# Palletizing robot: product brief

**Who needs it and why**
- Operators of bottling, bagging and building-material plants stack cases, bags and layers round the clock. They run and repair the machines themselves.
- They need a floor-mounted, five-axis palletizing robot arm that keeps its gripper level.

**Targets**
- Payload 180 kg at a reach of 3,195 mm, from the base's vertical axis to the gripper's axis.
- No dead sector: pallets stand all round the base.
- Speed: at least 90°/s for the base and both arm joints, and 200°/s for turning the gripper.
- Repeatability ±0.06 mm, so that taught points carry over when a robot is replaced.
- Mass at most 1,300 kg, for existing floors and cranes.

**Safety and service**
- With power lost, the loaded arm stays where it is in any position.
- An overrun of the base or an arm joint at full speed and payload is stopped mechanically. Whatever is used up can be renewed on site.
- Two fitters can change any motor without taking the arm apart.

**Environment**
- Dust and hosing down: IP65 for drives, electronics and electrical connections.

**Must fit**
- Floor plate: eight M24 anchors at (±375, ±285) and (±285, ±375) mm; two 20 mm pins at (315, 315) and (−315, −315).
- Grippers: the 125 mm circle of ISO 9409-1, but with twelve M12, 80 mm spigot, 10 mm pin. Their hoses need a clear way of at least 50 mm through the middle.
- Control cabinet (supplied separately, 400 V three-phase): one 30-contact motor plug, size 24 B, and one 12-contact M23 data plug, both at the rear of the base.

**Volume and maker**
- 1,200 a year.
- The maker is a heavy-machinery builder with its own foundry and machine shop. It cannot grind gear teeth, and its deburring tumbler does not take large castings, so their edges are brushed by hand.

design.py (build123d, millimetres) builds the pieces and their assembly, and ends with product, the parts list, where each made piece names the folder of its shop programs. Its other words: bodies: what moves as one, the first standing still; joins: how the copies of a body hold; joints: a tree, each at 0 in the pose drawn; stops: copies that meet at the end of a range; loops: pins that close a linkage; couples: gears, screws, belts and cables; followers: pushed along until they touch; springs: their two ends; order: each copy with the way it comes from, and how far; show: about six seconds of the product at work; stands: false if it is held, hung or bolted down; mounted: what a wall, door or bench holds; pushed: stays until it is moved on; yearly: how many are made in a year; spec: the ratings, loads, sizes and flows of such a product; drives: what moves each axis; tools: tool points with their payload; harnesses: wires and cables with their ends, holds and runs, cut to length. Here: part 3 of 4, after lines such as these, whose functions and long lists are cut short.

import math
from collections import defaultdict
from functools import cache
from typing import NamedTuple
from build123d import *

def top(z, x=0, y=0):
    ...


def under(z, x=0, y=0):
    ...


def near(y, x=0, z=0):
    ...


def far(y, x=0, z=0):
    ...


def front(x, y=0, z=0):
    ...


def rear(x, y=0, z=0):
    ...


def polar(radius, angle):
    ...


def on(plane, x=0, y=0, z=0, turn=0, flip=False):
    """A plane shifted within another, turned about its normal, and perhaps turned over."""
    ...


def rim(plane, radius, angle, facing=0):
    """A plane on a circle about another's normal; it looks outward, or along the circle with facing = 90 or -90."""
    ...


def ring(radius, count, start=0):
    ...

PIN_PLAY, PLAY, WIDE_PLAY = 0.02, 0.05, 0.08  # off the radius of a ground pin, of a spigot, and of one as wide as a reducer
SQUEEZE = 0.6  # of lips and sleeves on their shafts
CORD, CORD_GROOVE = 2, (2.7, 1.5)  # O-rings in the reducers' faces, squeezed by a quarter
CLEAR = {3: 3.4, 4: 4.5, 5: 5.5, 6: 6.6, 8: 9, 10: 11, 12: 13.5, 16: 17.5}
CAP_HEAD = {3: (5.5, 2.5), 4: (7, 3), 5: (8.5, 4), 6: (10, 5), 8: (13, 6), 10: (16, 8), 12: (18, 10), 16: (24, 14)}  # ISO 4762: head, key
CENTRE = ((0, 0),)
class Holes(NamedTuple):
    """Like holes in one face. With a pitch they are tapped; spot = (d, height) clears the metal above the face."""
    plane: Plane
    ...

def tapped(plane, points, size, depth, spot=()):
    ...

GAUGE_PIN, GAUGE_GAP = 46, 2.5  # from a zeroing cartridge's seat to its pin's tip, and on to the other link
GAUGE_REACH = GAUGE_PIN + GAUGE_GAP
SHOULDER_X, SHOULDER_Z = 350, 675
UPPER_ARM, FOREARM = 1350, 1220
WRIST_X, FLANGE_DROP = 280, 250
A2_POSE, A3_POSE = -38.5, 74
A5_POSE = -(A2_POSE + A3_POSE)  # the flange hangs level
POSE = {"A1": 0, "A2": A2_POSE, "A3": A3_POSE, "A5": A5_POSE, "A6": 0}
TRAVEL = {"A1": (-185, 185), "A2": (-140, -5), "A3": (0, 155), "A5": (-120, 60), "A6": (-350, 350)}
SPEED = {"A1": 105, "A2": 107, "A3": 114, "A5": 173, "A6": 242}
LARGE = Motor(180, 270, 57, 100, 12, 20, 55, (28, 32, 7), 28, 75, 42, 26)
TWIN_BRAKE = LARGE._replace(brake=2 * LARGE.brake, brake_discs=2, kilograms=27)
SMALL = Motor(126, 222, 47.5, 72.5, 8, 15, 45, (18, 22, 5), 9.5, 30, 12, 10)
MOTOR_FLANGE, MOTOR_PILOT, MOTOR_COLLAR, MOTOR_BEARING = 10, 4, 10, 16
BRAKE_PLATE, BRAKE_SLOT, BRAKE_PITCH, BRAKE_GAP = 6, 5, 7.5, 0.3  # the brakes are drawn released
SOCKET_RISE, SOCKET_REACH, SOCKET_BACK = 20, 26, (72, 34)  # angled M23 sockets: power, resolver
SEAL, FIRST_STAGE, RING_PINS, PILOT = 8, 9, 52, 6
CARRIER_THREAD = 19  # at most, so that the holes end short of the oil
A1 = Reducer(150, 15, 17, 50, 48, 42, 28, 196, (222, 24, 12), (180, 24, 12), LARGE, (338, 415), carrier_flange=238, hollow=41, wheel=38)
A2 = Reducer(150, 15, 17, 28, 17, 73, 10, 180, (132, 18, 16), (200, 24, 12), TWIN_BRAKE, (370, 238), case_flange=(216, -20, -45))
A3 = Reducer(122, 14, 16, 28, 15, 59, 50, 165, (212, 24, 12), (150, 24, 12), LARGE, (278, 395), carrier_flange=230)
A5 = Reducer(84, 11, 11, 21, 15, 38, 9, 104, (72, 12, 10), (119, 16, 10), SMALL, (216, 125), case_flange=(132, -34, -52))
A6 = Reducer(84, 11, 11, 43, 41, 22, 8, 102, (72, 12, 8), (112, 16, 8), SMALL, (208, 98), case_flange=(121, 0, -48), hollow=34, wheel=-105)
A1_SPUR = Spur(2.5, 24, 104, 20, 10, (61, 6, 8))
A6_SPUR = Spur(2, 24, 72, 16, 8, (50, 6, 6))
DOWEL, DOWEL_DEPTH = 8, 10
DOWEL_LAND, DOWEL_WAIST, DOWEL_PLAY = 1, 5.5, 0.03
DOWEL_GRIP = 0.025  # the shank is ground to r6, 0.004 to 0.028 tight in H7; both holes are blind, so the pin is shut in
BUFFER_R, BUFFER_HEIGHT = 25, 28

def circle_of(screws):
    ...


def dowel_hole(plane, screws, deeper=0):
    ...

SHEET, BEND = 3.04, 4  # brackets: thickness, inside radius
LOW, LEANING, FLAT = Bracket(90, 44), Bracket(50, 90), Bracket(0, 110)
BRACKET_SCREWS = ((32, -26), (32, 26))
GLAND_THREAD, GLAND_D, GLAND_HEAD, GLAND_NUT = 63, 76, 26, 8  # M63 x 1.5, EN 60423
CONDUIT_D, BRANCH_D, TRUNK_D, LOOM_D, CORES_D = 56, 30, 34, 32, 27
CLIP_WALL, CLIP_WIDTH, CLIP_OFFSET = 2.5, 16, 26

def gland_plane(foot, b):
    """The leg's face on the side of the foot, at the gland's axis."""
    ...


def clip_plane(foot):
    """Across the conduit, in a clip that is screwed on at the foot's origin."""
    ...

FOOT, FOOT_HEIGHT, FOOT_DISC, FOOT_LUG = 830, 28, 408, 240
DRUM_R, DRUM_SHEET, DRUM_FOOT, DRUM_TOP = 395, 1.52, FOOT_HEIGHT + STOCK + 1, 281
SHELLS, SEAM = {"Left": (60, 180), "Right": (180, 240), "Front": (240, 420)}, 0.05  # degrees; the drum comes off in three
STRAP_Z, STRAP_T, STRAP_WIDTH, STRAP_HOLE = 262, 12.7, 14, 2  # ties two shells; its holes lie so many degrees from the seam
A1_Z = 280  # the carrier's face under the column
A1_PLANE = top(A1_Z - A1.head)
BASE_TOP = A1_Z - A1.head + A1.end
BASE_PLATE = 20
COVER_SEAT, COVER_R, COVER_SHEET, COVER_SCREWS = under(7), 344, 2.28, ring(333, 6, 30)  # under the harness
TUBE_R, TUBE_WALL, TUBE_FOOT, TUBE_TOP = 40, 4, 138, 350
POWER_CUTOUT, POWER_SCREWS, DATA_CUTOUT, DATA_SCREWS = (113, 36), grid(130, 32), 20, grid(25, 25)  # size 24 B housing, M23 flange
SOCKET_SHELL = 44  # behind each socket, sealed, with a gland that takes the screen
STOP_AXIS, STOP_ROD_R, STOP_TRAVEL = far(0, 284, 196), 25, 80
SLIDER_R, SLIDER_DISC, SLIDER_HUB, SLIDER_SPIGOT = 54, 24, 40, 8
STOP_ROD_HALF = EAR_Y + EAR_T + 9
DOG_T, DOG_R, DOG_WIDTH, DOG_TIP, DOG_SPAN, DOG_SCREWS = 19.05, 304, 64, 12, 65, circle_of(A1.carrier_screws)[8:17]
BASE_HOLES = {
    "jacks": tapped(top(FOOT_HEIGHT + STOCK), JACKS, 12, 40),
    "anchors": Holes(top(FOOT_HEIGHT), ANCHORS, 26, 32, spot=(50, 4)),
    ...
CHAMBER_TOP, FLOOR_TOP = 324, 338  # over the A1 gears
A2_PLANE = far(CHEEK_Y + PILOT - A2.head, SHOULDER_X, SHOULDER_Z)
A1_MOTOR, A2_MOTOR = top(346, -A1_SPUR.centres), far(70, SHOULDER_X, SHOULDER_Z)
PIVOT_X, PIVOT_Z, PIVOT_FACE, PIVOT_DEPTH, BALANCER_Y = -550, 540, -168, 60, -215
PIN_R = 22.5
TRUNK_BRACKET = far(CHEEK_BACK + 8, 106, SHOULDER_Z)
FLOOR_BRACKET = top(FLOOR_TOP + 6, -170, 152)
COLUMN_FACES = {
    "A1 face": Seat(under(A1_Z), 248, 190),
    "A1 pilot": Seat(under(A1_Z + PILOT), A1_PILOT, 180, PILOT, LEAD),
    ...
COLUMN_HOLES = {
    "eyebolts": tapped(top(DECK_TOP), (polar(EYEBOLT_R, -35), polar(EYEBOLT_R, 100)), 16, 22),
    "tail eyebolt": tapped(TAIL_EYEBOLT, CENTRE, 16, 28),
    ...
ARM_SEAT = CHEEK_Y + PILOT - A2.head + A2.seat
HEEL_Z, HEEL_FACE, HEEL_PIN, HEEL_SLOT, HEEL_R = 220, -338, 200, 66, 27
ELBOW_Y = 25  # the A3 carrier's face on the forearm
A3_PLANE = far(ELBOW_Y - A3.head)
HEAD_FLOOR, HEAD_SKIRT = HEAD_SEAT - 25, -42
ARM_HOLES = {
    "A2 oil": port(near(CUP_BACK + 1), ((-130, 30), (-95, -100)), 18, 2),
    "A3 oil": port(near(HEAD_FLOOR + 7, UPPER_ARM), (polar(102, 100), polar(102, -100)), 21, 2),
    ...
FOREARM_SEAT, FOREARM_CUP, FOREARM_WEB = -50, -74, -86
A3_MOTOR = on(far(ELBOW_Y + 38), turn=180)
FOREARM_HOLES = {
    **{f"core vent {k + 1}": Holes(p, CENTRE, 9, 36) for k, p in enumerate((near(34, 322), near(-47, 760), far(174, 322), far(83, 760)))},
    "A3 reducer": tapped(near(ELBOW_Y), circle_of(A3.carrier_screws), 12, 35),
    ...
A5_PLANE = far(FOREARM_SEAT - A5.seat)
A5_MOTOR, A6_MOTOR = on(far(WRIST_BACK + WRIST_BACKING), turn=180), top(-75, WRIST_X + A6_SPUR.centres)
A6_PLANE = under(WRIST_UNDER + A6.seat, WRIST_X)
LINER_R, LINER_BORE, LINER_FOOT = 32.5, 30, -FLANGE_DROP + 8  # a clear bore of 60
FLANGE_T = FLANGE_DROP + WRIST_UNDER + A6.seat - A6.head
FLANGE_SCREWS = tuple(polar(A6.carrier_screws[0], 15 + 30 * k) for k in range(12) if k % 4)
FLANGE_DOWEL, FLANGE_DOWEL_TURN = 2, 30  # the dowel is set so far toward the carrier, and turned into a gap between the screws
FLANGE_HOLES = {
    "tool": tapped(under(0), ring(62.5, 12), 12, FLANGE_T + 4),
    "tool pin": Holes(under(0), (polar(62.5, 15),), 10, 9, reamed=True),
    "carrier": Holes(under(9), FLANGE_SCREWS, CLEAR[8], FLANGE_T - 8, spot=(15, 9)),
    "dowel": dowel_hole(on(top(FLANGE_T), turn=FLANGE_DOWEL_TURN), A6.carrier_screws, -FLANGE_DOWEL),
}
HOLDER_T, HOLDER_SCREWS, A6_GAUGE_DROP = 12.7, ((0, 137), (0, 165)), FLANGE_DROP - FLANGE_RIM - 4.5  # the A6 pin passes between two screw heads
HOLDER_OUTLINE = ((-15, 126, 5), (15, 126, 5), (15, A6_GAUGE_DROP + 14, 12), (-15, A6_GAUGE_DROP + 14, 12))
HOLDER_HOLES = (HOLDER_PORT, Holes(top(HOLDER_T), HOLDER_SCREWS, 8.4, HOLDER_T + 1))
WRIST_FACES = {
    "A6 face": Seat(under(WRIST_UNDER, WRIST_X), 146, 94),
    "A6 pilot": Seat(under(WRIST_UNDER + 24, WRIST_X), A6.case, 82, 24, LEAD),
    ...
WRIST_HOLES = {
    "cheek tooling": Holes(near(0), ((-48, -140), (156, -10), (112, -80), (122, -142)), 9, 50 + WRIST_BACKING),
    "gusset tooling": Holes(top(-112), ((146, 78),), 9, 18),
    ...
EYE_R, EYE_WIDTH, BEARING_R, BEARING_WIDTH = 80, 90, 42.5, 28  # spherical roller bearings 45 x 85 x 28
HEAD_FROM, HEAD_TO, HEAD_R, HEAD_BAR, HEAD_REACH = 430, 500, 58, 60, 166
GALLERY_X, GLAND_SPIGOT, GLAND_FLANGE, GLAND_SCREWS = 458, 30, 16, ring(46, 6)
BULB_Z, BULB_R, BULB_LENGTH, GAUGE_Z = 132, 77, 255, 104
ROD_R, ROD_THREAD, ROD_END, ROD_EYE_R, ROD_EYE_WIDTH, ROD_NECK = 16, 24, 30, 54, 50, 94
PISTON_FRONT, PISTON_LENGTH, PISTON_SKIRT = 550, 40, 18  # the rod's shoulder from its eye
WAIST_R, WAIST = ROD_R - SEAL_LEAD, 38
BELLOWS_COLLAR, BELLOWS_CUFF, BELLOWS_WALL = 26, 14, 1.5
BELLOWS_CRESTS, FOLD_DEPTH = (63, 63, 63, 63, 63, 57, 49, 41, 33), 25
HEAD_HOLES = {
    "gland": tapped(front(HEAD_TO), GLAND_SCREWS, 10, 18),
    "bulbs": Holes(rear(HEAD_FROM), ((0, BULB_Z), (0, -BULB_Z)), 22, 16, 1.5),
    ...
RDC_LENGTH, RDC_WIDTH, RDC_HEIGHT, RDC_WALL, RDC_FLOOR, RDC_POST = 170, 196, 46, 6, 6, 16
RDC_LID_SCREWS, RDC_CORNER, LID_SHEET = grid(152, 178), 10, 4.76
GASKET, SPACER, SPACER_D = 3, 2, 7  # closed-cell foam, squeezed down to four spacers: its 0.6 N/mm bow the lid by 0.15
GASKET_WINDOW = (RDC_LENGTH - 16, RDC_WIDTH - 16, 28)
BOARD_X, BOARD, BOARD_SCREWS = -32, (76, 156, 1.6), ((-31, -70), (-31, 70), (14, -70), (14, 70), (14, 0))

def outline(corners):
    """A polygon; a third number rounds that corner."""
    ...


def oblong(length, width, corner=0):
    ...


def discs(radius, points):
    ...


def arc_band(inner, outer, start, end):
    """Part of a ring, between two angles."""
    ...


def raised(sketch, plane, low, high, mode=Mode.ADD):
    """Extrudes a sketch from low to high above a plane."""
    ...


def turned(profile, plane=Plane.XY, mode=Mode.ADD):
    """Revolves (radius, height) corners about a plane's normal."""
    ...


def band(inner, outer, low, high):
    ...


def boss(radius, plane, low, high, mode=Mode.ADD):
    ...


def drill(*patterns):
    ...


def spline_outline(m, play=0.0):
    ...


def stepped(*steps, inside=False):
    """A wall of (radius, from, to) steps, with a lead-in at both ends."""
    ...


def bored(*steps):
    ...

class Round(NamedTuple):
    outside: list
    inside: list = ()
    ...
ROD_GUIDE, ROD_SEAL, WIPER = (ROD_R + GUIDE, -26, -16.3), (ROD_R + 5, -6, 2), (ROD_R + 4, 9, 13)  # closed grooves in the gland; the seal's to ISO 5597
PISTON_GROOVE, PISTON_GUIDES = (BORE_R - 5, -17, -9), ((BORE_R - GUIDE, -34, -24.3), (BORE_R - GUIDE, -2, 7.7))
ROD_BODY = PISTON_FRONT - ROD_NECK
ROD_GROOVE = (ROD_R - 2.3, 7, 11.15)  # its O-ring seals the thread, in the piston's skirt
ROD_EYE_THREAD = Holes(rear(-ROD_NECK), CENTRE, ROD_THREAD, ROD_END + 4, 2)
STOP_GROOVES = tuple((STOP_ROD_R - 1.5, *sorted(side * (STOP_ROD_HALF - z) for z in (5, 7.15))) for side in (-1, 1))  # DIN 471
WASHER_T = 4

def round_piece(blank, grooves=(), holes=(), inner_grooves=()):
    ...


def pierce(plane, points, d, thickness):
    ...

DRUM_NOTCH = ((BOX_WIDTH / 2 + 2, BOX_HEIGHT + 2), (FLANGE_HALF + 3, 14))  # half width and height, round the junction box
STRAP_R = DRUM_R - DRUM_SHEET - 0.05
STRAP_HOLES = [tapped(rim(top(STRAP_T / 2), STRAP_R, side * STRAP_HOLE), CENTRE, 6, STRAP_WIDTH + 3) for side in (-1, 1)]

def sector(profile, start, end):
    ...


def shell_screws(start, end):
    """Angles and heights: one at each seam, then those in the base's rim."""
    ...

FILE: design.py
def drum_shell(start, end):
    with BuildPart() as p:
        sector(band(DRUM_R - DRUM_SHEET, DRUM_R, DRUM_FOOT, DRUM_TOP), start + SEAM, end - SEAM)
        for half, height in DRUM_NOTCH:
            angle = math.degrees(math.asin(half / DRUM_R))
            raised(outline([(0, 0), polar(2 * DRUM_R, 180 - angle), polar(2 * DRUM_R, 180 + angle)]), top(FOOT_HEIGHT), 0, height, Mode.SUBTRACT)
        for angle, z in shell_screws(start, end):
            pierce(rim(top(z), DRUM_R, angle), CENTRE, 7, DRUM_SHEET)
    return p.part


def make_left_drum_shell():
    return drum_shell(*SHELLS["Left"])


def make_right_drum_shell():
    return drum_shell(*SHELLS["Right"])


def make_front_drum_shell():
    return drum_shell(*SHELLS["Front"])


def make_drum_strap():
    with BuildPart() as p:
        sector(band(STRAP_R - STRAP_WIDTH, STRAP_R, 0, STRAP_T), -2 * STRAP_HOLE, 2 * STRAP_HOLE)
        drill(*STRAP_HOLES)
    return p.part


def dog_outline():
    with BuildSketch() as s:
        add(arc_band(A1.case + 2, A1.carrier_flange + 4, 180 - DOG_SPAN, 180 + DOG_SPAN))
        with Locations((-DOG_R, 0)):
            Rectangle(DOG_R - A1.carrier_screws[0], DOG_WIDTH, align=(Align.MIN, Align.CENTER))
        fillet(s.vertices().sort_by(Axis.X)[2:], 4)
        fillet(s.vertices().sort_by(Axis.X)[:2], DOG_TIP)
    return s.sketch


DOG_HOLES = Holes(top(DOG_T), DOG_SCREWS, 13, DOG_T + 1)


def make_stop_dog():
    with BuildPart() as p:
        raised(dog_outline(), Plane.XY, 0, DOG_T)
        drill(DOG_HOLES)
    return p.part


def make_gauge_holder():
    with BuildPart() as p:
        raised(outline(HOLDER_OUTLINE), Plane.XY, 0, HOLDER_T)
        drill(*HOLDER_HOLES)
    return p.part


def make_base_cover():
    with BuildPart() as p:
        boss(COVER_R, Plane.XY, 0, COVER_SHEET)
        pierce(top(COVER_SHEET), COVER_SCREWS, 7, COVER_SHEET)
    return p.part


def make_converter_lid():
    with BuildPart() as p:
        raised(oblong(RDC_LENGTH, RDC_WIDTH, RDC_CORNER), Plane.XY, 0, LID_SHEET)
        pierce(top(LID_SHEET), RDC_LID_SCREWS, CLEAR[4], LID_SHEET)
    return p.part


def make_lid_gasket():
    with BuildPart() as p:
        with BuildSketch():
            RectangleRounded(RDC_LENGTH, RDC_WIDTH, RDC_CORNER)
            RectangleRounded(*GASKET_WINDOW, mode=Mode.SUBTRACT)
        extrude(amount=GASKET)
        pierce(top(GASKET), RDC_LID_SCREWS, SPACER_D, GASKET)
    return p.part


def make_converter_board():
    with BuildPart() as p:
        raised(oblong(*BOARD[:2]), Plane.XY, 0, BOARD[2])
        pierce(top(BOARD[2]), BOARD_SCREWS, 3.2, BOARD[2])
    return p.part


# ---------------------------------------------------------------- servo motors, bought; z = 0 is the flange, the shaft points down
def motor_levels(m):
    """Heights of the front bearing, the stator's two ends, the rear bearing, the brake and the resolver."""
    return 10, 34, round(0.56 * m.length), round(0.6 * m.length), round(0.71 * m.length), round(0.87 * m.length)


def brake_slots(m):
    return [top(motor_levels(m)[4] + BRAKE_PLATE + k * BRAKE_PITCH) for k in range(m.brake_discs)]


def motor_socket(m, k):
    """Mouth of the power (0) or resolver (1) socket."""
    return rear(-SOCKET_REACH, m.side / 2 + SOCKET_RISE, m.length - SOCKET_BACK[k])


def motor_outline(m, inset=0.0, fluted=True):
    with BuildSketch() as s:
        Rectangle(m.side - 2 * inset, m.side - 2 * inset)
        chamfer(s.vertices(), 0.165 * m.side if fluted else 0.07 * m.side)
        with Locations(*ring(m.circle, 4, 45)):
            Circle(CAP_HEAD[m.screw][0] / 2 + 1.5 + inset if fluted else CLEAR[m.screw] / 2, mode=Mode.SUBTRACT)
    return s.sketch


@cache
def make_motor_housing(m):
    first, low, high, second, brake, _ = motor_levels(m)
    room, seat = 0.42 * m.side, m.shaft + 14
    seams = [MOTOR_FLANGE, round(0.5 * m.length), round(0.8 * m.length), m.length - 18]
    with BuildPart() as p:
        raised(motor_outline(m, fluted=False), Plane.XY, 0, MOTOR_FLANGE)
        raised(motor_outline(m, 1.2), Plane.XY, MOTOR_FLANGE, m.length - 16)
        for a, b in zip(seams, seams[1:]):
            raised(motor_outline(m), Plane.XY, a, b - 1.5)
        raised(motor_outline(m, 4), Plane.XY, m.length - 16, m.length)
        turned([(0, 0), (0.3 * m.side, 0), (0.28 * m.side, 5), (9, 5), (9, 9), (0, 9)], top(m.length))
        corners, floor = ring(0.48 * m.side, 4, 45), top(seams[2] + 4)  # the end cap's screws lie sunk in its corners
        raised(discs(0.045 * m.side, corners), floor, 0, m.length, Mode.SUBTRACT)
        raised(discs(0.022 * m.side, corners), floor, 0, 4)
        for x, y in corners:
            raised(hexagon(3), on(floor, x, y), 2, 4, Mode.SUBTRACT)
        turned(Round(stepped((m.pilot - PLAY, -MOTOR_PILOT, 2))).profile)
        turned(band(m.pilot + 2, m.pilot + 6, 0, 2.3), mode=Mode.SUBTRACT)
        turned([(0, -MOTOR_PILOT), (seat - 4, -MOTOR_PILOT), (seat - 4, first), (seat, first), (seat, first + MOTOR_BEARING), (room, first + MOTOR_BEARING),
                (room, high + 4), (seat - 3, high + 4), (seat - 3, second), (seat, second), (seat, brake), (room, brake), (room, m.length - 8), (0, m.length - 8)], mode=Mode.SUBTRACT)
        for k in (0, 1):
            mouth = motor_socket(m, k)
            raised(oblong(28, 28, 4), far(m.side / 2, 0, mouth.origin.Z), -2, SOCKET_RISE + 13)
            boss(12, mouth, -14, 0)
    return p.part


@cache
def make_motor_stator(m):
    _, low, high, *_ = motor_levels(m)
    bore, outer = 0.25 * m.side + 0.8, 0.42 * m.side
    with BuildPart() as p:
        turned(band(bore, outer, low + 16, high - 16))
        turned([(bore + 3, low, 5), (outer - 4, low, 5), (outer - 4, high, 5), (bore + 3, high, 5)])  # winding heads
    return p.part


@cache
def make_motor_rotor(m):
    first, low, high, second, _, resolver = motor_levels(m)
    r, magnets = m.shaft - 0.03, 0.25 * m.side
    with BuildPart() as p:
        turned(Round(stepped((r, -MOTOR_COLLAR, first + MOTOR_BEARING + 0.05), (r + 4, first + MOTOR_BEARING + 0.05, low + 16), (magnets, low + 16, high - 16),
                             (r + 4, high - 16, second - 0.05), (r, second - 0.05, resolver + 16))).profile)
        for slot in brake_slots(m):
            boss(0.33 * m.side, slot, BRAKE_GAP, BRAKE_SLOT - BRAKE_GAP)
        raised(outline(spline_outline(m, -0.06)), Plane.XY, -m.stub, -MOTOR_COLLAR)
        boss(m.spline[0] / 2 - PIN_PLAY, Plane.XY, -m.stub, -MOTOR_COLLAR)
        drill(tapped(under(-m.stub), CENTRE, 8, 19))
    return p.part


@cache
def make_motor_brake(m):
    z, room = motor_levels(m)[4], 0.42 * m.side
    with BuildPart() as p:
        turned(band(m.shaft + 4, room, z, z + 0.13 * m.length + BRAKE_PITCH * (m.brake_discs - 1)))
        for slot in brake_slots(m):
            boss(0.33 * m.side + 1, slot, 0, BRAKE_SLOT, Mode.SUBTRACT)
    return p.part


@cache
def make_motor_resolver(m):
    z = motor_levels(m)[5]
    with BuildPart() as p:
        turned(band(m.shaft + 0.6, m.shaft + 16, z, z + 16))
        turned(band(m.shaft + 16, 0.42 * m.side, z, z + 3))
    return p.part


# ---------------------------------------------------------------- cycloidal reducers, bought
def crank_sizes(r):
    """Circle of the cranks, radius of a journal, throw, radius of a ring pin, circle of the pins."""
    return r.sun + r.planet, r.hub / 13, r.hub / 100, r.hub / 36, r.hub + r.race - 5


def input_bearings(r):
    """Radius of the input shaft, and the heights of its two bearings."""
    return (r.sun if r.hollow else r.bore - 7), (r.discs[0] + 2, r.discs[1] - 10)


def make_reducer_case(r):
    *_, pin, circle = crank_sizes(r)
    bore, (high, low) = r.hub + r.race, r.discs
    with BuildPart() as p:
        turned(Round(stepped((r.case - WIDE_PLAY, r.end, 0)), bored((bore, r.end, low), (circle, low, high), (bore, high, 0))).profile)
        with BuildSketch(top(low)):
            with PolarLocations(circle, RING_PINS, 180 / RING_PINS):
                Circle(pin)
        extrude(amount=high - low)
        if r.case_flange:
            radius, upper, lower = r.case_flange
            turned(band(r.case - 2, radius, lower, upper))
            pierce(top(upper), circle_of(r.case_screws), CLEAR[r.case_screws[2]], upper - lower)
        else:
            drill(tapped(under(r.end), circle_of(r.case_screws), r.case_screws[2], 24))
        if r is A2:  # a pierced end plate covers the first stage
            boss(r.case - 6, top(r.end), -3, 1)
            pierce(top(r.end + 1), ring(110, 6), 80, 4)
        drill(reducer_dowels(r)[1])
        ring_groove(*ring_seats(r)["case"])
    return p.part


def ring_seats(r):
    return {"case": (under(r.seat), r.rings[0]), "carrier": (top(r.head), r.rings[1])}


def ring_groove(face, bore):
    middle, (width, depth) = (bore + CORD) / 2, CORD_GROOVE
    turned(band(middle - width / 2, middle + width / 2, -depth, 0), face, Mode.SUBTRACT)


def reducer_dowels(r):
    """Dowel holes of the carrier's and the case's face."""
    carrier = dowel_hole(on(under(r.head), turn=FLANGE_DOWEL_TURN), r.carrier_screws, FLANGE_DOWEL) if r is A6 else dowel_hole(under(r.head), r.carrier_screws)
    holes = carrier, dowel_hole(top(r.seat), r.case_screws)
    return [h._replace(plane=on(h.places()[0], flip=True), points=CENTRE) for h in holes]


def carrier_holes(r):
    points = FLANGE_SCREWS if r is A6 else circle_of(r.carrier_screws)
    return tapped(top(r.head), points, r.carrier_screws[2], min(r.carrier_screws[2] + 8, CARRIER_THREAD))


def make_reducer_carrier(r):
    circle, journal, *_ = crank_sizes(r)
    (high, low), land, (shaft, levels) = r.discs, r.hub - 5.04, input_bearings(r)
    with BuildPart() as p:
        turned(Round(stepped((land, high, -SEAL + 0.04), (r.hub - WIDE_PLAY, -SEAL + 0.04, r.head)), bored((r.bore, high, r.head))).profile)
        turned(Round(stepped((r.hub, low - r.race - 3, low - r.race - 0.04), (land, low - r.race - 0.04, low)), bored((r.bore, low - r.race - 3, low))).profile)
        for x, y in ring(circle, 3, 60):
            boss(1.7 * journal, top(0, x, y), low, high)  # pillars
        if r.carrier_flange:
            spigot = r.carrier_screws[0] - 20 - WIDE_PLAY
            turned(Round(stepped((r.carrier_flange, 2, r.head), (spigot, r.head, r.head + PILOT - 1)), bored((r.hub - 10, 2, r.head + PILOT - 1))).profile)
            boss(spigot - 10, Plane.XY, 14, r.head + PILOT, Mode.SUBTRACT)
            pierce(top(r.head), circle_of(r.carrier_screws), CLEAR[r.carrier_screws[2]], r.head)
        else:
            if not r.hollow:
                boss(r.carrier_screws[0] - 18, Plane.XY, r.head - 4, r.head, Mode.SUBTRACT)
            drill(carrier_holes(r))
        for x, y in ring(circle, 3):
            boss(journal, top(0, x, y), r.end, high + 6, Mode.SUBTRACT)
        for z in levels:
            boss(shaft + 9, Plane.XY, z, z + 8, Mode.SUBTRACT)
        drill(reducer_dowels(r)[0])
        ring_groove(*ring_seats(r)["carrier"])
    return p.part


def make_reducer_disc(r):
    circle, journal, throw, pin, pins = crank_sizes(r)
    lobes, tip = RING_PINS - 1, pins - pin - throw - 0.3  # drawn just clear of the pins
    with BuildPart() as p:
        with BuildSketch():
            with BuildLine():
                for k in range(2 * lobes):
                    ThreePointArc(*(polar(radius, 90 * (2 * k + j) / lobes) for j, radius in enumerate((tip - throw, tip - 2 * throw * (k % 2), tip - throw))))
            make_face()
            Circle(r.bore + throw, mode=Mode.SUBTRACT)
            with PolarLocations(circle, 3):
                Circle(1.5 * journal, mode=Mode.SUBTRACT)
            with PolarLocations(circle, 3, 60):
                Circle(1.7 * journal + throw + 0.3, mode=Mode.SUBTRACT)
        extrude(amount=r.disc)
    return p.part


def disc_places(r):
    throw = crank_sizes(r)[2]
    return top(r.discs[1] + 1, throw), top(r.discs[1] + r.disc + 2, -throw)


def make_reducer_crank(r):
    journal = crank_sizes(r)[1]
    with BuildPart() as p:
        boss(journal, Plane.XY, r.gears[0], r.discs[0] + 6)
        boss(r.planet - 0.3, Plane.XY, r.gears[1], r.gears[0])
        for place in disc_places(r):
            boss(1.5 * journal, place, 0, r.disc)
    return p.part


def make_input_gear(r, motor_z):
    """Solid input gear, with a splined socket for the motor whose flange lies at motor_z."""
    shaft, (upper, lower) = input_bearings(r)
    mouth = motor_z - MOTOR_COLLAR - 1
    with BuildPart() as p:
        turned(Round(stepped((r.sun, r.gears[1], r.gears[0] + 1), (shaft - 0.03, r.gears[0] + 1, lower + 8.05), (shaft + 3, lower + 8.05, upper - 0.05),
                             (shaft - 0.03, upper - 0.05, upper + 9), (r.bore - 2, upper + 9, mouth))).profile)
        raised(outline(spline_outline(r.motor)), Plane.XY, motor_z - r.motor.stub - 2, mouth, Mode.SUBTRACT)
        boss(r.motor.spline[0] / 2 + PIN_PLAY, Plane.XY, motor_z - r.motor.stub - 2, mouth, Mode.SUBTRACT)
    return p.part


def wheel_seat(r):
    return top(r.wheel) if r.wheel > 0 else under(r.wheel)


def make_centre_gear(r, spur):
    """Hollow input gear, with a flange for the gear wheel."""
    shaft, (upper, lower) = input_bearings(r)
    with BuildPart() as p:
        turned(band(r.hollow, shaft - 0.03, min(r.gears[1], r.wheel - 6), max(upper + 8, r.wheel + 6)))
        turned(band(r.hollow, shaft + 1.5, lower + 8.05, upper - 0.05))
        turned(band(r.hollow, spur.screws[0] + 9, -12, 0), wheel_seat(r))
        pierce(wheel_seat(r), ring(*spur.screws[:2]), spur.screws[2], 12)
    return p.part


# ---------------------------------------------------------------- other bought parts
@cache
def make_bearing(inner, outer, width):
    """Both rings, with the gap between them."""
    third = (outer - inner) / 3
    with BuildPart() as p:
        turned(band(inner, outer, 0, width))
        for low in (0, 0.85 * width):
            turned(band(inner + third, outer - third, low, low + 0.15 * width), mode=Mode.SUBTRACT)
    return p.part


def make_main_bearing(r):
    return make_bearing(r.hub - 5, r.hub + r.race, r.race)


def make_input_bearing(r):
    shaft = input_bearings(r)[0]
    return make_bearing(shaft, shaft + 9, 8)


def make_motor_bearing(m):
    return make_bearing(m.shaft, m.shaft + 14, MOTOR_BEARING)


def make_roller_ring(outer):
    """The outer ring with its spherical track, or the inner ring with its two rows of rollers."""
    half, sphere = BEARING_WIDTH / 2, 37 + 0.03 * outer
    with BuildPart() as p:
        if outer:
            turned(Round(stepped((BEARING_R, -half, half))).profile)
            Sphere(sphere, mode=Mode.SUBTRACT)
        else:
            turned(Round(stepped((HEEL_R + 1, -half, 2 - half), (BEARING_R, 2 - half, half - 2), (HEEL_R + 1, half - 2, half)), bored((PIN_R, -half, half))).profile)
            Sphere(sphere, mode=Mode.INTERSECT)
    return p.part


def make_split_ring(inner, outer, thickness, gap=30):
    with BuildPart() as p:
        sector(band(inner, outer, 0, thickness), gap / 2, 360 - gap / 2)
    return p.part


def make_ring(inner, outer, low, high):
    with BuildPart() as p:
        turned(band(inner, outer, low, high))
    return p.part


@cache
def make_lip_seal(inner, outer, width=SEAL):
    with BuildPart() as p:
        turned([(inner + 2, width), (outer, width), (outer, 0), (outer - 2, 0), (outer - 2, width - 2), (inner + 2.8, width - 2), (inner + 2.5, 1),
                (inner - SQUEEZE, 1), (inner - SQUEEZE, 2)])
    return p.part


@cache
def make_o_ring(bore, cord):
    with BuildPart() as p:
        Torus((bore + cord) / 2, cord / 2)
    return p.part


def hexagon(across_flats):
    return outline(list(ring(across_flats / math.sqrt(3), 6)))


def make_cap_screw(size, length):
    head, key = CAP_HEAD[size]
    with BuildPart() as p:
        turned([(0, -length), (size / 2 - 0.5, -length), (size / 2, 0.5 - length), (size / 2, 0), (head / 2, 0), (head / 2, 0.9 * size), (0.44 * head, size), (0, size)])
        raised(hexagon(key), Plane.XY, 0.45 * size, size, Mode.SUBTRACT)
    return p.part


def make_button_screw():
    with BuildPart() as p:
        turned([(0, -12), (2.4, -12), (3, -11.4), (3, 0), (5.25, 0), (5.25, 0.5), (4.4, 2.2, 3), (2.2, 3.3), (0, 3.3)])
        raised(hexagon(4), Plane.XY, 1.3, 3.3, Mode.SUBTRACT)
    return p.part


def make_nut(thread, across_flats, height):
    with BuildPart() as p:
        raised(hexagon(across_flats), Plane.XY, 0, height)
        pierce(top(height), CENTRE, thread, height)
    return p.part


def make_dowel():
    """A round shank, and a head that is relieved toward +x and -x."""
    head = DOWEL / 2 - DOWEL_PLAY
    land = math.sqrt(head ** 2 - (DOWEL_LAND / 2) ** 2)
    half = [(DOWEL_LAND / 2, land), (DOWEL_LAND / 2, DOWEL), (DOWEL, DOWEL)]
    relief = [(DOWEL_WAIST / 2, 0), *half, *((x, -y) for x, y in reversed(half))]
    with BuildPart() as p:
        turned(Round(stepped(((DOWEL + DOWEL_GRIP) / 2, 0, DOWEL_DEPTH), (head, DOWEL_DEPTH, 2 * DOWEL_DEPTH))).profile)
        for turn in (0, 180):
            raised(outline(relief), on(top(DOWEL_DEPTH), turn=turn), 0, DOWEL_DEPTH, Mode.SUBTRACT)
    return p.part


def make_oil_plug():
    with BuildPart() as p:
        turned(Round(stepped((9, -12, 0), (12, 0, 5))).profile)
        raised(hexagon(8), Plane.XY, -3, 5, Mode.SUBTRACT)
    return p.part


ELBOW_MOUTH, SPIGOT = front(26, 0, 26), 26  # where a hose enters elbow, breather and drain coupling; their bores are left out


def make_hose_elbow():
    with BuildPart() as p:
        turned(Round(stepped((9, -12, 0), (12, 0, 44))).profile)
        boss(9.5, ELBOW_MOUTH, -26, 0)
        raised(hexagon(8), Plane.XY, 38, 44, Mode.SUBTRACT)  # in the hollow screw, for a straight key
    return p.part


def make_drain_coupling():
    with BuildPart() as p:
        turned(Round(stepped((8, -SPIGOT, -12), (9, -12, 10), (11, 10, 26))).profile)
        raised(hexagon(24), Plane.XY, 0, 8)
    return p.part


def make_earth_stud():
    return round_piece(Round(stepped((4, -40, 0))))


def make_gauge_cartridge():
    with BuildPart() as p:
        turned([(0, -GAUGE_PIN), (2.5, 2.5 - GAUGE_PIN), (2.5, -10), *stepped((9, -10, 0), (10.5, 0, 18)), (0, 18)])  # a spring keeps the pin drawn back
        raised(hexagon(22), Plane.XY, 0, 7)
    return p.part


def make_breather():
    with BuildPart() as p:
        turned([(0, -SPIGOT), (8, -SPIGOT), (8, -12), (9, -12), (9, 0), (14, 0), (14, 8), (30, 8, 3), (30, 62, 14), (0, 62)])
    return p.part


def make_buffer():
    with BuildPart() as p:
        turned([(0, -15), (5, -15), (5, 0), (22, 0), (22, 4), (BUFFER_R, 6), (BUFFER_R, BUFFER_HEIGHT, 6), (0, BUFFER_HEIGHT)])
    return p.part


def make_accumulator():
    with BuildPart() as p:
        turned([(5, 30), (5, -13), (11, -13), (11, 0), (19, 0), (19, 26), (BULB_R, 40, 60), (BULB_R, BULB_LENGTH + 10, 66), (16, BULB_LENGTH + 22),
                (16, BULB_LENGTH + 34, 3), (0, BULB_LENGTH + 34), (0, BULB_LENGTH + 16), (BULB_R - 7, BULB_LENGTH + 4, 59), (BULB_R - 7, 46, 53)])
        raised(hexagon(41), Plane.XY, 2, 20)
        boss(5, Plane.XY, 0, 25, Mode.SUBTRACT)
    return p.part


def make_pressure_gauge():
    with BuildPart() as p:
        turned([(0, -11), (6, -11), (6, 14), (33, 14, 3), (33, 42), (30, 42), (30, 40), (0, 40)])
        raised(hexagon(17), Plane.XY, 0, 14)
    return p.part


def make_filling_valve():
    with BuildPart() as p:
        turned(Round(stepped((6, -11, 10), (10, 10, 30))).profile)
        raised(hexagon(19), Plane.XY, 0, 8)
    return p.part


def make_wiper():
    with BuildPart() as p:
        turned([(ROD_R + 1, 0), (WIPER[0], 0), (WIPER[0], 4), (ROD_R + 2, 4), (ROD_R + 1.5, 2.5), (ROD_R - SQUEEZE, 4), (ROD_R - SQUEEZE, 3)])
    return p.part


def make_bursting_disc():
    with BuildPart() as p:
        turned(Round(stepped((9, -12, 0), (12, 0, 5))).profile)  # a low head clears the column with the arm on its rear stop
        raised(hexagon(10), Plane.XY, -2, 5, Mode.SUBTRACT)
        for low, high in ((-12, -6), (-5.5, -2)):
            boss(4, Plane.XY, low, high, Mode.SUBTRACT)
    return p.part


def make_vent_filter():
    with BuildPart() as p:
        turned([(0, -5), (2.5, -5), (2.5, 0), (3.5, 0), (3.5, 6, 1), (0, 6)])
        raised(hexagon(8), Plane.XY, 0, 3)
    return p.part


def make_bellows(length):
    pitch = (length - BELLOWS_COLLAR - BELLOWS_CUFF) / len(BELLOWS_CRESTS)
    radii = [r for crest in BELLOWS_CRESTS for r in (crest, max(crest - FOLD_DEPTH, ROD_R + 6))][:-1]
    folds = [(r, BELLOWS_COLLAR + k * pitch / 2) for k, r in enumerate(radii, 1)]
    wall = BELLOWS_WALL * math.hypot(1, 2 * FOLD_DEPTH / pitch)  # measured along a radius
    collar, neck, cuff = HEAD_R - 2 * SQUEEZE, WAIST_R - SQUEEZE, length - BELLOWS_CUFF
    with BuildPart() as p:
        turned([(collar, 0), (HEAD_R + 4.5, 0), (HEAD_R + 4.5, 2), (HEAD_R + 3, 2), (HEAD_R + 3, 11), (HEAD_R + 4.5, 11), (HEAD_R + 3, BELLOWS_COLLAR), *folds, (WAIST_R + 4, cuff),
                (WAIST_R + 4, length), (neck, length), (neck, cuff), *((r - wall, z) for r, z in reversed(folds)), (collar, BELLOWS_COLLAR)])
    return p.part


def make_band_clamp(radius):
    with BuildPart() as p:
        turned(band(radius - 0.3, radius + 0.5, 0, 9))
        boss(5, far(0, radius + 5.1, 4.5), -11, 11)  # worm housing
    return p.part


def make_conduit_gland(bore):
    with BuildPart() as p:
        turned(Round(stepped((GLAND_THREAD / 2, -SHEET - GLAND_NUT - 2, 0), (GLAND_D / 2, 0, 9), (GLAND_D / 2 - 4, 9, 14), (GLAND_D / 2 - 1, 14, GLAND_HEAD)),
                     bored((bore / 2, -SHEET - GLAND_NUT - 2, GLAND_HEAD))).profile)
    return p.part


def make_conduit_clip():
    across = clip_plane(Plane.XY)
    with BuildPart() as p:
        boss(BRANCH_D / 2 + CLIP_WALL, across, -CLIP_WIDTH / 2, CLIP_WIDTH / 2)
        raised(outline([(-CLIP_WIDTH / 2, -CLIP_OFFSET), (CLIP_WIDTH / 2, -CLIP_OFFSET), (CLIP_WIDTH / 2, 9, 6), (-CLIP_WIDTH / 2, 9, 6)]), Plane.XY, 0, 3)
        boss(BRANCH_D / 2, across, -CLIP_WIDTH, CLIP_WIDTH, Mode.SUBTRACT)
        pierce(top(3), CENTRE, 8.4, 3)
    return p.part


def make_cable_gland():
    with BuildPart() as p:
        turned([(2.7, -6), (6, -6), (6, 0), (7, 0), (7, 20, 4), (2.7, 20)])
        for low, high in ((0, 4), (7, 15)):
            raised(hexagon(15), Plane.XY, low, high)
        boss(2.7, Plane.XY, -6, 20, Mode.SUBTRACT)
    return p.part


def make_power_socket():
    with BuildPart() as p:
        raised(oblong(140, 43, 4), Plane.XY, 0, 4)
        raised(oblong(120, 43, 5), Plane.XY, 4, 28)
        raised(oblong(111, 34, 3), Plane.XY, 14 - SOCKET_SHELL, 0)
        boss(16.5, Plane.XY, -SOCKET_SHELL, 0)
        raised(oblong(*POWER_CUTOUT, 3), Plane.XY, 14, 28, Mode.SUBTRACT)
        pierce(top(4), POWER_SCREWS, CLEAR[4], 4)
    return p.part


def make_data_socket():
    with BuildPart() as p:
        raised(oblong(32, 32, 3), Plane.XY, 0, 3)
        turned([(0, -SOCKET_SHELL), (7, -SOCKET_SHELL), (9.8, 12 - SOCKET_SHELL), (9.8, 0), (11.5, 0), (11.5, 22), (9.5, 22), (9.5, 8), (0, 8)])
        pierce(top(3), DATA_SCREWS, CLEAR[3], 3)
    return p.part


# ---------------------------------------------------------------- layout, in the order of assembly
STANCE = Rot(0, 0, -90)  # the links are drawn along +x; the robot reaches toward -y
SHOULDER = Pos(SHOULDER_X, 0, SHOULDER_Z) * Rot(0, A2_POSE, 0)
ELBOW = SHOULDER * Pos(UPPER_ARM, 0, 0) * Rot(0, A3_POSE, 0)
WRIST = ELBOW * Pos(FOREARM, 0, 0) * Rot(0, A5_POSE, 0)
PULL = (SHOULDER * Pos(0, 0, HEEL_Z)).position - Vector(PIVOT_X, 0, PIVOT_Z)
CYLINDER = Pos(PIVOT_X, BALANCER_Y, PIVOT_Z) * Rot(0, -math.degrees(math.atan2(PULL.Z, PULL.X)), 0)
FRAMES = {"base": Location(), "column": Location(), "upper arm": SHOULDER, "forearm": ELBOW, "wrist": WRIST, "flange": WRIST,
          "cylinder": CYLINDER, "rod": CYLINDER * Pos(PULL.length, 0, 0)}
ORANGE, BLACK = "#f2700f paint", "black paint"
PAINTED_SCREWS = ((12, 45), (12, 80), (8, 65))  # the reducers' screw rings are painted over with their links
PIECES, PLACES, BODIES, JOINS, JOINTS, COUPLES, DRIVES = {}, defaultdict(list), defaultdict(list), [], [], [], []


def at(link, plane):
    """A plane of a link, where the pose puts it."""
    return Plane(FRAMES[link] * plane.location)


def xyz(vector):
    """A point or direction of the robot in the product's frame."""
    return [round(v, 5) for v in (STANCE * Pos(*vector)).position]


def made(name, material, finish, **words):
    PIECES[name] = {"folder": name.lower().replace(" ", "_"), "material": material, "finish": finish, **words}
    return name


def bought(name, what, finish, material="alloy steel 42CrMo4", **words):
    PIECES[name] = {"bought": what, "finish": finish, "material": material, **words}
    return name


def threads(*patterns):
    return [{"male": False, "d": h.d, "pitch": h.pitch, "from": [*p.origin], "to": [*(p.origin - p.z_dir * h.depth)]} for h in patterns if h.pitch for p in h.places()]


def stud(d, pitch, length, start=0):
    return [{"male": True, "d": d, "pitch": pitch, "from": [0, 0, start], "to": [0, 0, start - length]}]


def put(piece, link, *planes):
    """Copies of a piece on a link; gives their names."""
    first = len(PLACES[piece]) + 1
    PLACES[piece] += [STANCE * p.location for p in planes]
    names = [f"{piece}-{first + k}" for k in range(len(planes))]
    BODIES[link] += names
    return names


def step(names, way, travel):
    return {"put": names, "from": xyz(way), "travel": travel}


def fit(piece, link, *planes, travel=40, into=None, join="press"):
    """A step that brings copies in along their own z."""
    names = put(piece, link, *planes)
    JOINS.extend([name, into, join] for name in names if into)
    return step(names, planes[0].z_dir, travel)


def group(name, steps, way, travel):
    return [{"group": name, "steps": steps}, step(["@" + name], way, travel)]


def screws(link, plane, points, size, length, lift=0):
    name = f"Screw M{size}x{length}"
    PIECES[name] = {"bought": f"ISO4762 M{size}x{length}", "finish": ORANGE if (size, length) in PAINTED_SCREWS else "blackened steel" if length > 20 else "zinc steel"}
    return fit(name, link, *(on(plane, x, y, lift) for x, y in points), travel=length + 2)


def nuts(link, plane, points, size, lift=0):
    PIECES[f"Nut M{size}"] = {"bought": f"ISO4032 M{size}"}
    return fit(f"Nut M{size}", link, *(on(plane, x, y, lift) for x, y in points), travel=2.5 * size)


def screw_in(piece, link, *patterns):
    return [fit(piece, link, *(at(link, p) for p in h.places()), travel=GAUGE_REACH if piece == CARTRIDGE else 20) for h in patterns]


def dowel(link, holes, casting):
    (x, y), = holes.points
    pin = bought("Dowel", f"diamond locating pin {DOWEL} r6 x {2 * DOWEL_DEPTH}, head {DOWEL - 2 * DOWEL_PLAY:g}, hardened and ground", "steel", "bearing steel 100Cr6")
    return fit(pin, link, at(link, on(holes.plane, x, y, 1 - holes.depth, turn=math.degrees(math.atan2(y, x)))), travel=15, into=casting)


def hinge(name, fixed, moving, plane, **words):
    JOINTS.append({"name": name, "type": "hinge", "on": fixed, "moves": moving, "at": xyz(plane.origin), "axis": xyz(plane.z_dir), **words})


def reducer(axis, r, plane, case_link, carrier_link, turn=0):
    """Steps that make one reducer ready, with its two O-rings; turn is the case's angle to the carrier."""
    what = f"{axis} cycloidal reducer, two stages, {r.ratio + (r is A6):.1f} to 1, with main bearings"
    shaft, levels = input_bearings(r)

    def part(name, link, places, finish="steel", material="bearing steel 100Cr6", **words):
        return put(bought(f"{axis} {name}", what, finish, material, **words), link, *(Plane(plane.location * p.location) for p in places))

    spur = A1_SPUR if r is A1 else A6_SPUR
    case_taps = [] if r.case_flange else threads(tapped(under(r.end), circle_of(r.case_screws), r.case_screws[2], 24))
    unit = [
        *part("reducer case", case_link, [on(top(0), turn=turn)], ORANGE, threads=case_taps),
        *part("reducer carrier", carrier_link, [top(0)], ORANGE, threads=[] if r.carrier_flange else threads(carrier_holes(r))),
        *part("main bearing", case_link, [top(r.discs[0]), top(r.discs[1] - r.race)]),
        *part("output seal", case_link, [top(-SEAL)], "black rubber", "rubber FKM"),
        *part("cycloid disc", carrier_link, disc_places(r)),
        *part("eccentric shaft", carrier_link, [top(0, x, y) for x, y in ring(crank_sizes(r)[0], 3)]),
        *part("input bearing", carrier_link, [top(z) for z in levels]),
        *(part("centre gear", f"{axis} wheel", [top(0)], threads=threads(tapped(wheel_seat(r), ring(*spur.screws[:2]), spur.screws[2], 12)))
          if r.hollow else part("input gear", f"{axis} rotor", [top(0)])),
    ]
    return [{"put": unit}, *(fit(bought(f"{axis} {side} O-ring", f"O-ring {bore} x {CORD}, FKM", "black rubber", "rubber FKM"), link,
                                 on(Plane(plane.location * face.location), z=-CORD_GROOVE[1] / 2), travel=70)
                             for link, (side, (face, bore)) in zip((case_link, carrier_link), ring_seats(r).items()))]


def wheel(axis, r, spur, plane):
    seat = Plane(plane.location * wheel_seat(r).location)
    return [fit(made(f"{axis} gear wheel", "case-hardening steel 16MnCr5", "steel"), f"{axis} wheel", seat),
            screws(f"{axis} wheel", seat, ring(*spur.screws[:2]), spur.screws[2], 20, spur.web)]

def motor(axis, m, link, seat, spur=None):
    """Steps that fit one motor, with its O-ring and, if it has one, its pinion."""
    plane, rotor = at(link, seat), f"{axis} rotor"
    what = f"{axis} AC servo motor 400 V, {m.rated} N m, {m.side} mm flange, with 24 V brake of {m.brake} N m and resolver"
    first, _, _, second, *_ = motor_levels(m)
    clocked = on(plane, turn=180 / spur.pinion if spur else 0)

    def part(name, owner, places, share, finish="steel", material="steel C45", **words):
        return put(bought(f"{axis} motor {name}", what, finish, material, grams=round(1000 * m.kilograms * share), **words), owner, *places)

    steps = [{"put": [
        *part("housing", link, [plane], 0.24, "#26272b paint", "aluminium A380"),
        *part("stator", link, [plane], 0.36, "copper", "electrical steel M270-35A"),
        *part("rotor", rotor, [clocked], 0.24, threads=threads(tapped(under(-m.stub), CENTRE, 8, 19))),
        *part("bearing", link, [on(plane, z=first), on(plane, z=second)], 0.01, material="bearing steel 100Cr6"),
        *part("seal", link, [plane], 0.001, "black rubber", "rubber FKM"),  # its lip faces the oil
        *part("brake", link, [plane], 0.12),
        *part("resolver", link, [plane], 0.02, "copper")]},
        fit(bought(f"Motor O-ring {m.side}", f"O-ring {2 * m.pilot + 5:g} x 3, FKM", "black rubber", "rubber FKM"), link, on(plane, z=1.15, flip=True), travel=70)]
    if spur:
        end = on(clocked, z=-m.stub - 1)
        steps += [step(put(made(f"{axis} pinion", "case-hardening steel 16MnCr5", "steel"), rotor, end), -plane.z_dir, 60),
                  step(put(made(f"{axis} pinion washer", "steel C45", "steel"), rotor, end), -plane.z_dir, 20),
                  screws(rotor, on(end, flip=True), CENTRE, 8, 20, WASHER_T)]
    hinge(rotor, link, rotor, plane)
    return [*group(f"{axis} motor", steps, plane.z_dir, 480), screws(link, plane, ring(m.circle, 4, 45), m.screw, 25, MOTOR_FLANGE)]


def driven(axis, r, fixed, moving, plane, sense, spur=None):
    """The joint, its gearing and its drive."""
    hinge(axis, fixed, moving, plane, range=[limit - POSE[axis] for limit in TRAVEL[axis]])
    ratio = sense * (r.ratio + (r is A6))
    if spur:
        hinge(f"{axis} wheel", moving if r is A1 else fixed, f"{axis} wheel", plane)
        COUPLES.append({"follows": f"{axis} wheel", "drive": axis, "ratio": ratio, "between": [f"{axis} centre gear-1", f"{axis} eccentric shaft-1"], "unit": True})
        COUPLES.append({"follows": f"{axis} rotor", "drive": f"{axis} wheel", "ratio": -spur.wheel / spur.pinion, "between": [f"{axis} pinion-1", f"{axis} gear wheel-1"]})
        ratio *= spur.wheel / spur.pinion
    else:
        output = "reducer case" if r is A2 else "eccentric shaft"
        COUPLES.append({"follows": f"{axis} rotor", "drive": axis, "ratio": ratio, "between": [f"{axis} input gear-1", f"{axis} {output}-1"], "unit": True})
    gain = 0.85 * abs(ratio)
    DRIVES.append({"joint": axis, "by": [f"{axis} motor stator-1", f"{axis} motor rotor-1"], "rated": round(gain * r.motor.rated),
                   "peak": round(gain * r.motor.peak), "speed": SPEED[axis], "brake": True})


HOLDS, CLOSING_STEPS = {}, []
BRACKETS = {LOW: "Low bracket", LEANING: "Leaning bracket", FLAT: "Flat bracket"}


def holder(name, link, foot, b, bore, way=((0, 0, 60),), later=(), screen=False):
    """Steps that fit an open bracket; way leads out from its foot. Its gland, which may bond the screens, closes once the harness is laid; later is its way out."""
    foot = at(link, foot)
    face = gland_plane(foot, b)
    kind = ("split EMC gland with screen clamp,", "nickel", "brass C360") if screen else ("split conduit gland", "black plastic", "PA6")
    gland = fit(bought(f"Conduit gland {bore}", f"{kind[0]} M63 x 1.5 for {bore} mm", *kind[1:], threads=stud(GLAND_THREAD, 1.5, 13)), link, face, travel=15)
    nut = fit(bought("Gland nut", "split lock nut M63 x 1.5, polyamide", "black plastic", "PA6", threads=threads(Holes(top(GLAND_NUT), CENTRE, GLAND_THREAD, GLAND_NUT, 1.5))),
              link, on(face, z=-SHEET, flip=True), travel=12)
    HOLDS[name] = {"by": gland["put"][0], "at": xyz(on(face, z=6).origin), "along": xyz(face.z_dir), "after": nut["put"][0]}
    path, onward = ([xyz(foot.from_local_coords(move) - foot.origin) for move in moves] for moves in (way, later))
    CLOSING_STEPS.extend({"put": s["put"], "path": [[s["travel"] * v for v in s["from"]], *onward]} for s in (gland, nut))
    return [{"put": put(made(BRACKETS[b], "steel DC01", BLACK), link, foot), "path": path}, screws(link, foot, BRACKET_SCREWS, 8, 20 if link == "base" else 16, SHEET)]


def clip(name, link, foot):
    first = fit(bought("Conduit clip", f"P-clip {BRANCH_D} mm, band 16 wide, M8", "zinc steel", "steel DC01"), link, foot)
    screw, across = screws(link, foot, CENTRE, 8, 16, 3), clip_plane(foot)
    HOLDS[name] = {"by": first["put"][0], "at": xyz(across.origin), "along": xyz(across.z_dir), "after": screw["put"][0]}
    return [first, screw]


PLUG = bought("Oil plug", "magnetic screw plug M18x1.5, DIN 3852 form E, with captive FKM seal, 400 bar", "zinc steel", "mild steel S235", threads=stud(18, 1.5, 12))
HOSE_ELBOW = bought("Hose elbow", "push-in banjo elbow M18x1.5 with 8 mm hexagon socket and captive seals, for 12 mm hose", "nickel", "brass C360", threads=stud(18, 1.5, 12))
DRAIN_PORT, VENT_PORT = on(BASE_HOLES["drain"].plane, turn=180), on(COLUMN_HOLES["A2 oil"].places()[1], turn=-30)
CARTRIDGE = bought("Gauge cartridge", "zeroing gauge cartridge M18x1.5 with cap and sprung pin, stroke 8", "zinc steel", "steel C45", threads=stud(18, 1.5, 10))
BUFFER = bought("Stop buffer", "crush buffer 50 x 28 of solid PE-UHMW, M10 stud, 1.2 kJ over 14 mm", "white plastic", "HDPE", threads=stud(10, 1.5, 15))
HARD_BUFFER = bought("A2 stop buffer", "crush buffer 50 x 28 of solid toughened polyamide, M10 stud, 4.3 kJ over 16 mm", "white plastic", "PA6", threads=stud(10, 1.5, 15))
UP, DOWN, NEAR, FAR = Vector(0, 0, 1), Vector(0, 0, -1), Vector(0, -1, 0), Vector(0, 1, 0)
A3_AT, A5_AT, A6_AT = at("forearm", A3_PLANE), at("wrist", A5_PLANE), at("wrist", A6_PLANE)
FLANGE_FACE = at("flange", top(-FLANGE_DROP, WRIST_X))

driven("A1", A1, "base", "column", A1_PLANE, 1, A1_SPUR)
driven("A2", A2, "column", "upper arm", A2_PLANE, -1)
driven("A3", A3, "upper arm", "forearm", A3_AT, 1)
driven("A5", A5, "forearm", "wrist", A5_AT, 1)
driven("A6", A6, "wrist", "flange", FLANGE_FACE, 1, A6_SPUR)

BASE_STEPS = [
    {"put": put(made("Base frame", "ductile iron", BLACK), "base", top(0))},
    fit(made("Cable tube", "structural steel S355", "steel"), "base", top(TUBE_FOOT), into="Base frame-1"),
    dowel("base", BASE_HOLES["dowel"], "Base frame-1"),
    fit(HOSE_ELBOW, "base", DRAIN_PORT, travel=20),
    *group("slider", [
        {"put": put(made("Stop slider", "alloy steel 42CrMo4", "blackened steel"), "stop slider", STOP_AXIS)},
        *(fit(made("Crush tube", "aluminium 6063-T6", "aluminium"), "stop slider", on(STOP_AXIS, z=side * SLIDER_HUB / 2, flip=side < 0), into="Stop slider-1")
          for side in (-1, 1))], UP, 120),
    fit(made("Stop rod", "alloy steel 42CrMo4", "blackened steel"), "base", STOP_AXIS, travel=2 * STOP_ROD_HALF + 10),
    *(fit(bought("Rod circlip", "circlip DIN 471 50 x 2", "blackened steel", "spring steel", flexible=True), "base",
          on(STOP_AXIS, z=side * STOP_GROOVES[1][1], flip=side < 0), travel=12) for side in (-1, 1)),
]
COLUMN_STEPS = [
    *group("column", [
        {"put": put(made("Rotating column", "ductile iron", ORANGE), "column", top(0))},
        dowel("column", COLUMN_HOLES["A1 dowel"], "Rotating column-1"),
        dowel("column", COLUMN_HOLES["A2 dowel"], "Rotating column-1"),
        step(put(bought("Tube seal", "rotary shaft seal 80 x 100 x 10, FKM", "black rubber", "rubber FKM"), "column", top(CHAMBER_TOP)), DOWN, 60),
        *group("A1 reducer", [*reducer("A1", A1, A1_PLANE, "base", "column"), *wheel("A1", A1, A1_SPUR, A1_PLANE)], DOWN, 80),
        screws("column", under(A1_Z), [p for p in circle_of(A1.carrier_screws) if p not in DOG_SCREWS], 12, 45, A1.head - 2),
        fit(made("Stop dog", "wear steel 450 HB", "blackened steel"), "column", under(A1_Z - A1.head + 2)),
        screws("column", under(A1_Z), DOG_SCREWS, 12, 65, A1.head - 2 + DOG_T)], UP, 260),
    screws("base", under(BASE_TOP), circle_of(A1.case_screws), 12, 40, BASE_PLATE),
]
ARM_STEPS = [
    *group("upper arm", [
        {"put": put(made("Upper arm", "ductile iron", ORANGE), "upper arm", at("upper arm", top(0)))},
        dowel("upper arm", ARM_HOLES["A2 dowel"], "Upper arm-1"),
        dowel("upper arm", ARM_HOLES["A3 dowel"], "Upper arm-1"),
        *group("A2 reducer", reducer("A2", A2, A2_PLANE, "upper arm", "column", A2_POSE), FAR, 140),
        screws("upper arm", at("upper arm", far(ARM_SEAT)), circle_of(A2.case_screws), 12, 45, A2.case_flange[1] - A2.seat)], NEAR, 200),
    screws("column", COLUMN_FACES["A2 screw face"].plane, circle_of(A2.carrier_screws), 16, 45),
]
FOREARM_STEPS = [
    *group("forearm", [
        {"put": put(made("Forearm", "aluminium A356", ORANGE), "forearm", at("forearm", top(0)))},
        dowel("forearm", FOREARM_HOLES["A3 dowel"], "Forearm-1"),
        dowel("forearm", FOREARM_HOLES["A5 dowel"], "Forearm-1"),
        *group("A3 reducer", reducer("A3", A3, A3_AT, "upper arm", "forearm", -A3_POSE), NEAR, 100),
        screws("forearm", at("forearm", near(ELBOW_Y)), circle_of(A3.carrier_screws), 12, 80, A3.head - 2),
        *group("A5 reducer", reducer("A5", A5, A5_AT, "forearm", "wrist", -A5_POSE), FAR, 100),
        screws("forearm", at("forearm", far(FOREARM_SEAT, FOREARM)), circle_of(A5.case_screws), 10, 40, A5.case_flange[1] - A5.seat)], FAR, 200),
    screws("upper arm", at("upper arm", near(HEAD_FLOOR, UPPER_ARM)), circle_of(A3.case_screws), 12, 45),
]
WRIST_STEPS = [
    *group("wrist", [
        {"put": put(made("Wrist housing", "aluminium A356", ORANGE), "wrist", at("wrist", top(0)))},
        dowel("wrist", WRIST_HOLES["A5 dowel"], "Wrist housing-1"),
        dowel("wrist", WRIST_HOLES["A6 dowel"], "Wrist housing-1"),
        fit(bought("Liner seal", "rotary shaft seal 65 x 85 x 10, FKM", "black rubber", "rubber FKM"), "wrist", at("wrist", WRIST_FACES["seal seat"].plane), into="Wrist housing-1"),
        *group("A6 reducer", [*reducer("A6", A6, A6_AT, "wrist", "flange"), *wheel("A6", A6, A6_SPUR, A6_AT)], DOWN, 120),
        screws("wrist", A6_AT, circle_of(A6.case_screws), 8, 65),
        *group("flange", [
            {"put": put(made("Tool flange", "alloy steel 42CrMo4", "zinc steel"), "flange", FLANGE_FACE)},
            dowel("flange", FLANGE_HOLES["dowel"]._replace(plane=on(top(FLANGE_T - FLANGE_DROP, WRIST_X), turn=FLANGE_DOWEL_TURN)), "Tool flange-1"),
            fit(made("Wrist liner", "structural steel S355", "steel"), "flange", at("flange", top(LINER_FOOT, WRIST_X)), into="Tool flange-1")], DOWN, 200),
        screws("flange", Plane(FLANGE_FACE.location * FLANGE_HOLES["carrier"].plane.location), FLANGE_SCREWS, 8, 20)], FAR, 320),
    fit("Washer M10", "wrist", *(at("wrist", p) for p in WRIST_HOLES["A5 reducer"].places())),  # 300 HV; 38 kN press with 174 MPa on the casting
    screws("wrist", at("wrist", WRIST_HOLES["A5 reducer"].plane), circle_of(A5.carrier_screws), 10, 55, 2),
]
MOTOR_STEPS = [
    *screw_in(PLUG, "column", COLUMN_HOLES["A1 oil"]),
    fit(PLUG, "column", COLUMN_HOLES["A2 oil"].places()[0], travel=20),
    fit(HOSE_ELBOW, "column", VENT_PORT, travel=20),  # A2 is filled through this port, and breathes through it
    *screw_in(PLUG, "upper arm", ARM_HOLES["A2 oil"], ARM_HOLES["A3 oil"]),
    *screw_in(PLUG, "forearm", FOREARM_HOLES["A3 oil"], FOREARM_HOLES["A5 oil"]),
    *screw_in(PLUG, "wrist", *(WRIST_HOLES[name] for name in ("suction", "level", "fill", "spare"))),
    *holder("trunk", "column", TRUNK_BRACKET, FLAT, TRUNK_D, ((0, 0, 50), (240, 0, 0), (0, 0, 320)), ((-130, 0, 0), (0, -320, 0)), screen=True),
    *holder("floor", "column", FLOOR_BRACKET, LOW, LOOM_D, ((0, 0, 480),), ((0, 20, 30), (0, 0, 550))),
    *motor("A1", LARGE, "column", A1_MOTOR, A1_SPUR),
    *motor("A2", TWIN_BRAKE, "column", A2_MOTOR),
    *motor("A3", LARGE, "forearm", A3_MOTOR),
    *motor("A5", SMALL, "wrist", A5_MOTOR),
    *motor("A6", SMALL, "wrist", A6_MOTOR, A6_SPUR),
]

BARREL_AXIS, ROD_AXIS = at("cylinder", front(0)), at("rod", front(-PISTON_FRONT))
HEEL = at("upper arm", near(HEEL_FACE, 0, HEEL_Z))
BELLOWS_FROM, BELLOWS_TO = HEAD_TO + 2, PULL.length - ROD_NECK
ROLLER = "spherical roller bearing 45 x 85 x 28, sealed, 98 kN static"


def roller_bearing(link, eye, pin_link):
    plane = at(link, near(0))
    outer = put(bought("Eye bearing outer ring", ROLLER, "steel", "bearing steel 100Cr6"), link, plane)
    JOINS.append([outer[0], eye, "press"])
    return [step(outer + put(bought("Eye bearing inner ring", ROLLER, "steel", "bearing steel 100Cr6"), pin_link, plane), NEAR, 80),
            fit(bought("Eye circlip", "bore circlip DIN 472 85 x 3, groove 88.5 x 3.15", "blackened steel", "spring steel"), link, on(plane, z=BEARING_WIDTH / 2), into=eye, join="snap")]


def gland_ring(name, what, z, way):
    return step(put(bought(name, what, "black rubber", "TPU"), "cylinder", on(BARREL_AXIS, z=HEAD_TO + z)), ROD_AXIS.z_dir * way, 40)


def guide_ring(name, sizes, link, *planes):
    return step(put(bought(name, f"split guide ring {sizes}, clips into its groove", "brown plastic", "PTFE", flexible=True), link, *planes), -ROD_AXIS.z_dir, 60)


BALANCER_STEPS = [
    {"group": "counterbalance", "steps": [
        {"put": put(made("Cylinder eye", "structural steel S355", BLACK), "cylinder", at("cylinder", near(0)))},
        fit(made("Barrel", "structural steel S355", BLACK), "cylinder", BARREL_AXIS, into="Cylinder eye-1", join="weld"),  # MAG fillets all round
        step(put(made("Cylinder head", "structural steel S355", BLACK), "cylinder", at("cylinder", top(0))), BARREL_AXIS.z_dir, 40),
        *group("piston", [
            {"put": put(made("Piston rod", "hardened shaft steel", "chrome", threads=stud(ROD_THREAD, 2, ROD_END) + stud(ROD_THREAD, 2, ROD_END, ROD_BODY + ROD_END)), "rod", ROD_AXIS)},
            step(put(bought("Rod O-ring", "O-ring 27 x 3, NBR 90 Shore A", "black rubber", "rubber NBR"), "rod", on(ROD_AXIS, z=sum(ROD_GROOVE[1:]) / 2)), -ROD_AXIS.z_dir, 50),
            step(put(made("Piston", "ductile iron", "steel", threads=threads(Holes(top(0), CENTRE, ROD_THREAD, PISTON_LENGTH, 2))), "rod", ROD_AXIS), -ROD_AXIS.z_dir, 60),
            guide_ring("Piston guide ring", "63 x 60 x 9.5", "rod", on(ROD_AXIS, z=PISTON_GUIDES[1][1])),
            step(put(bought("Piston seal", "piston seal 63 x 53 x 8, polyurethane, 400 bar", "black rubber", "TPU"), "rod", ROD_AXIS), -ROD_AXIS.z_dir, 40),
            guide_ring("Piston guide ring", "63 x 60 x 9.5", "rod", on(ROD_AXIS, z=PISTON_GUIDES[0][1]))], ROD_AXIS.z_dir, 320),
        *group("gland", [
            {"put": put(made("Rod gland", "ductile iron", BLACK), "cylinder", on(BARREL_AXIS, z=HEAD_TO))},
            fit(bought("Gland O-ring", "O-ring 60 x 3, polyurethane 93 Shore A", "black rubber", "TPU"), "cylinder", on(BARREL_AXIS, z=HEAD_TO - 12, flip=True)),
            gland_ring("Rod seal", "hydraulic rod seal 32 x 42 x 7, polyurethane u-cup, 400 bar", ROD_SEAL[1] + 1, -1),
            gland_ring("Wiper", "rod wiper 32 x 40 x 4, polyurethane", WIPER[1], 1),
            guide_ring("Rod guide ring", "32 x 35 x 9.5", "cylinder", on(BARREL_AXIS, z=HEAD_TO + ROD_GUIDE[1]))], ROD_AXIS.z_dir, 320),
        screws("cylinder", on(BARREL_AXIS, z=HEAD_TO), GLAND_SCREWS, 10, 30, GLAND_FLANGE),
        *group("bellows", [
            {"put": put(bought("Bellows", "vented rod bellows 116 / 29, nine folds, 80 to 400 long, NBR", "black rubber", "rubber NBR"), "rod", on(BARREL_AXIS, z=BELLOWS_FROM))},
            fit(bought("Collar clamp", "worm-drive hose clamp 110 to 130, band 9", "zinc steel", "steel DC01"), "cylinder", on(BARREL_AXIS, z=BELLOWS_FROM + 11, turn=180, flip=True)),  # between two beads
            fit(bought("Cuff clamp", "worm-drive hose clamp 32 to 50, band 9", "blackened steel", "steel DC01"), "rod", on(BARREL_AXIS, z=BELLOWS_TO - 12, turn=90))], ROD_AXIS.z_dir, 300),
        step(put(made("Rod eye", "alloy steel 42CrMo4", BLACK, threads=threads(ROD_EYE_THREAD)), "rod", at("rod", near(0))), ROD_AXIS.z_dir, 40),
        *roller_bearing("cylinder", "Cylinder eye-1", "column"),
        *roller_bearing("rod", "Rod eye-1", "upper arm"),
        step(put(made("Pivot sleeve", "structural steel S355", "blackened steel"), "column", near(PIVOT_FACE, PIVOT_X, PIVOT_Z)), FAR, 40),
        *screw_in(PLUG, "cylinder", HEAD_HOLES["plug"]),
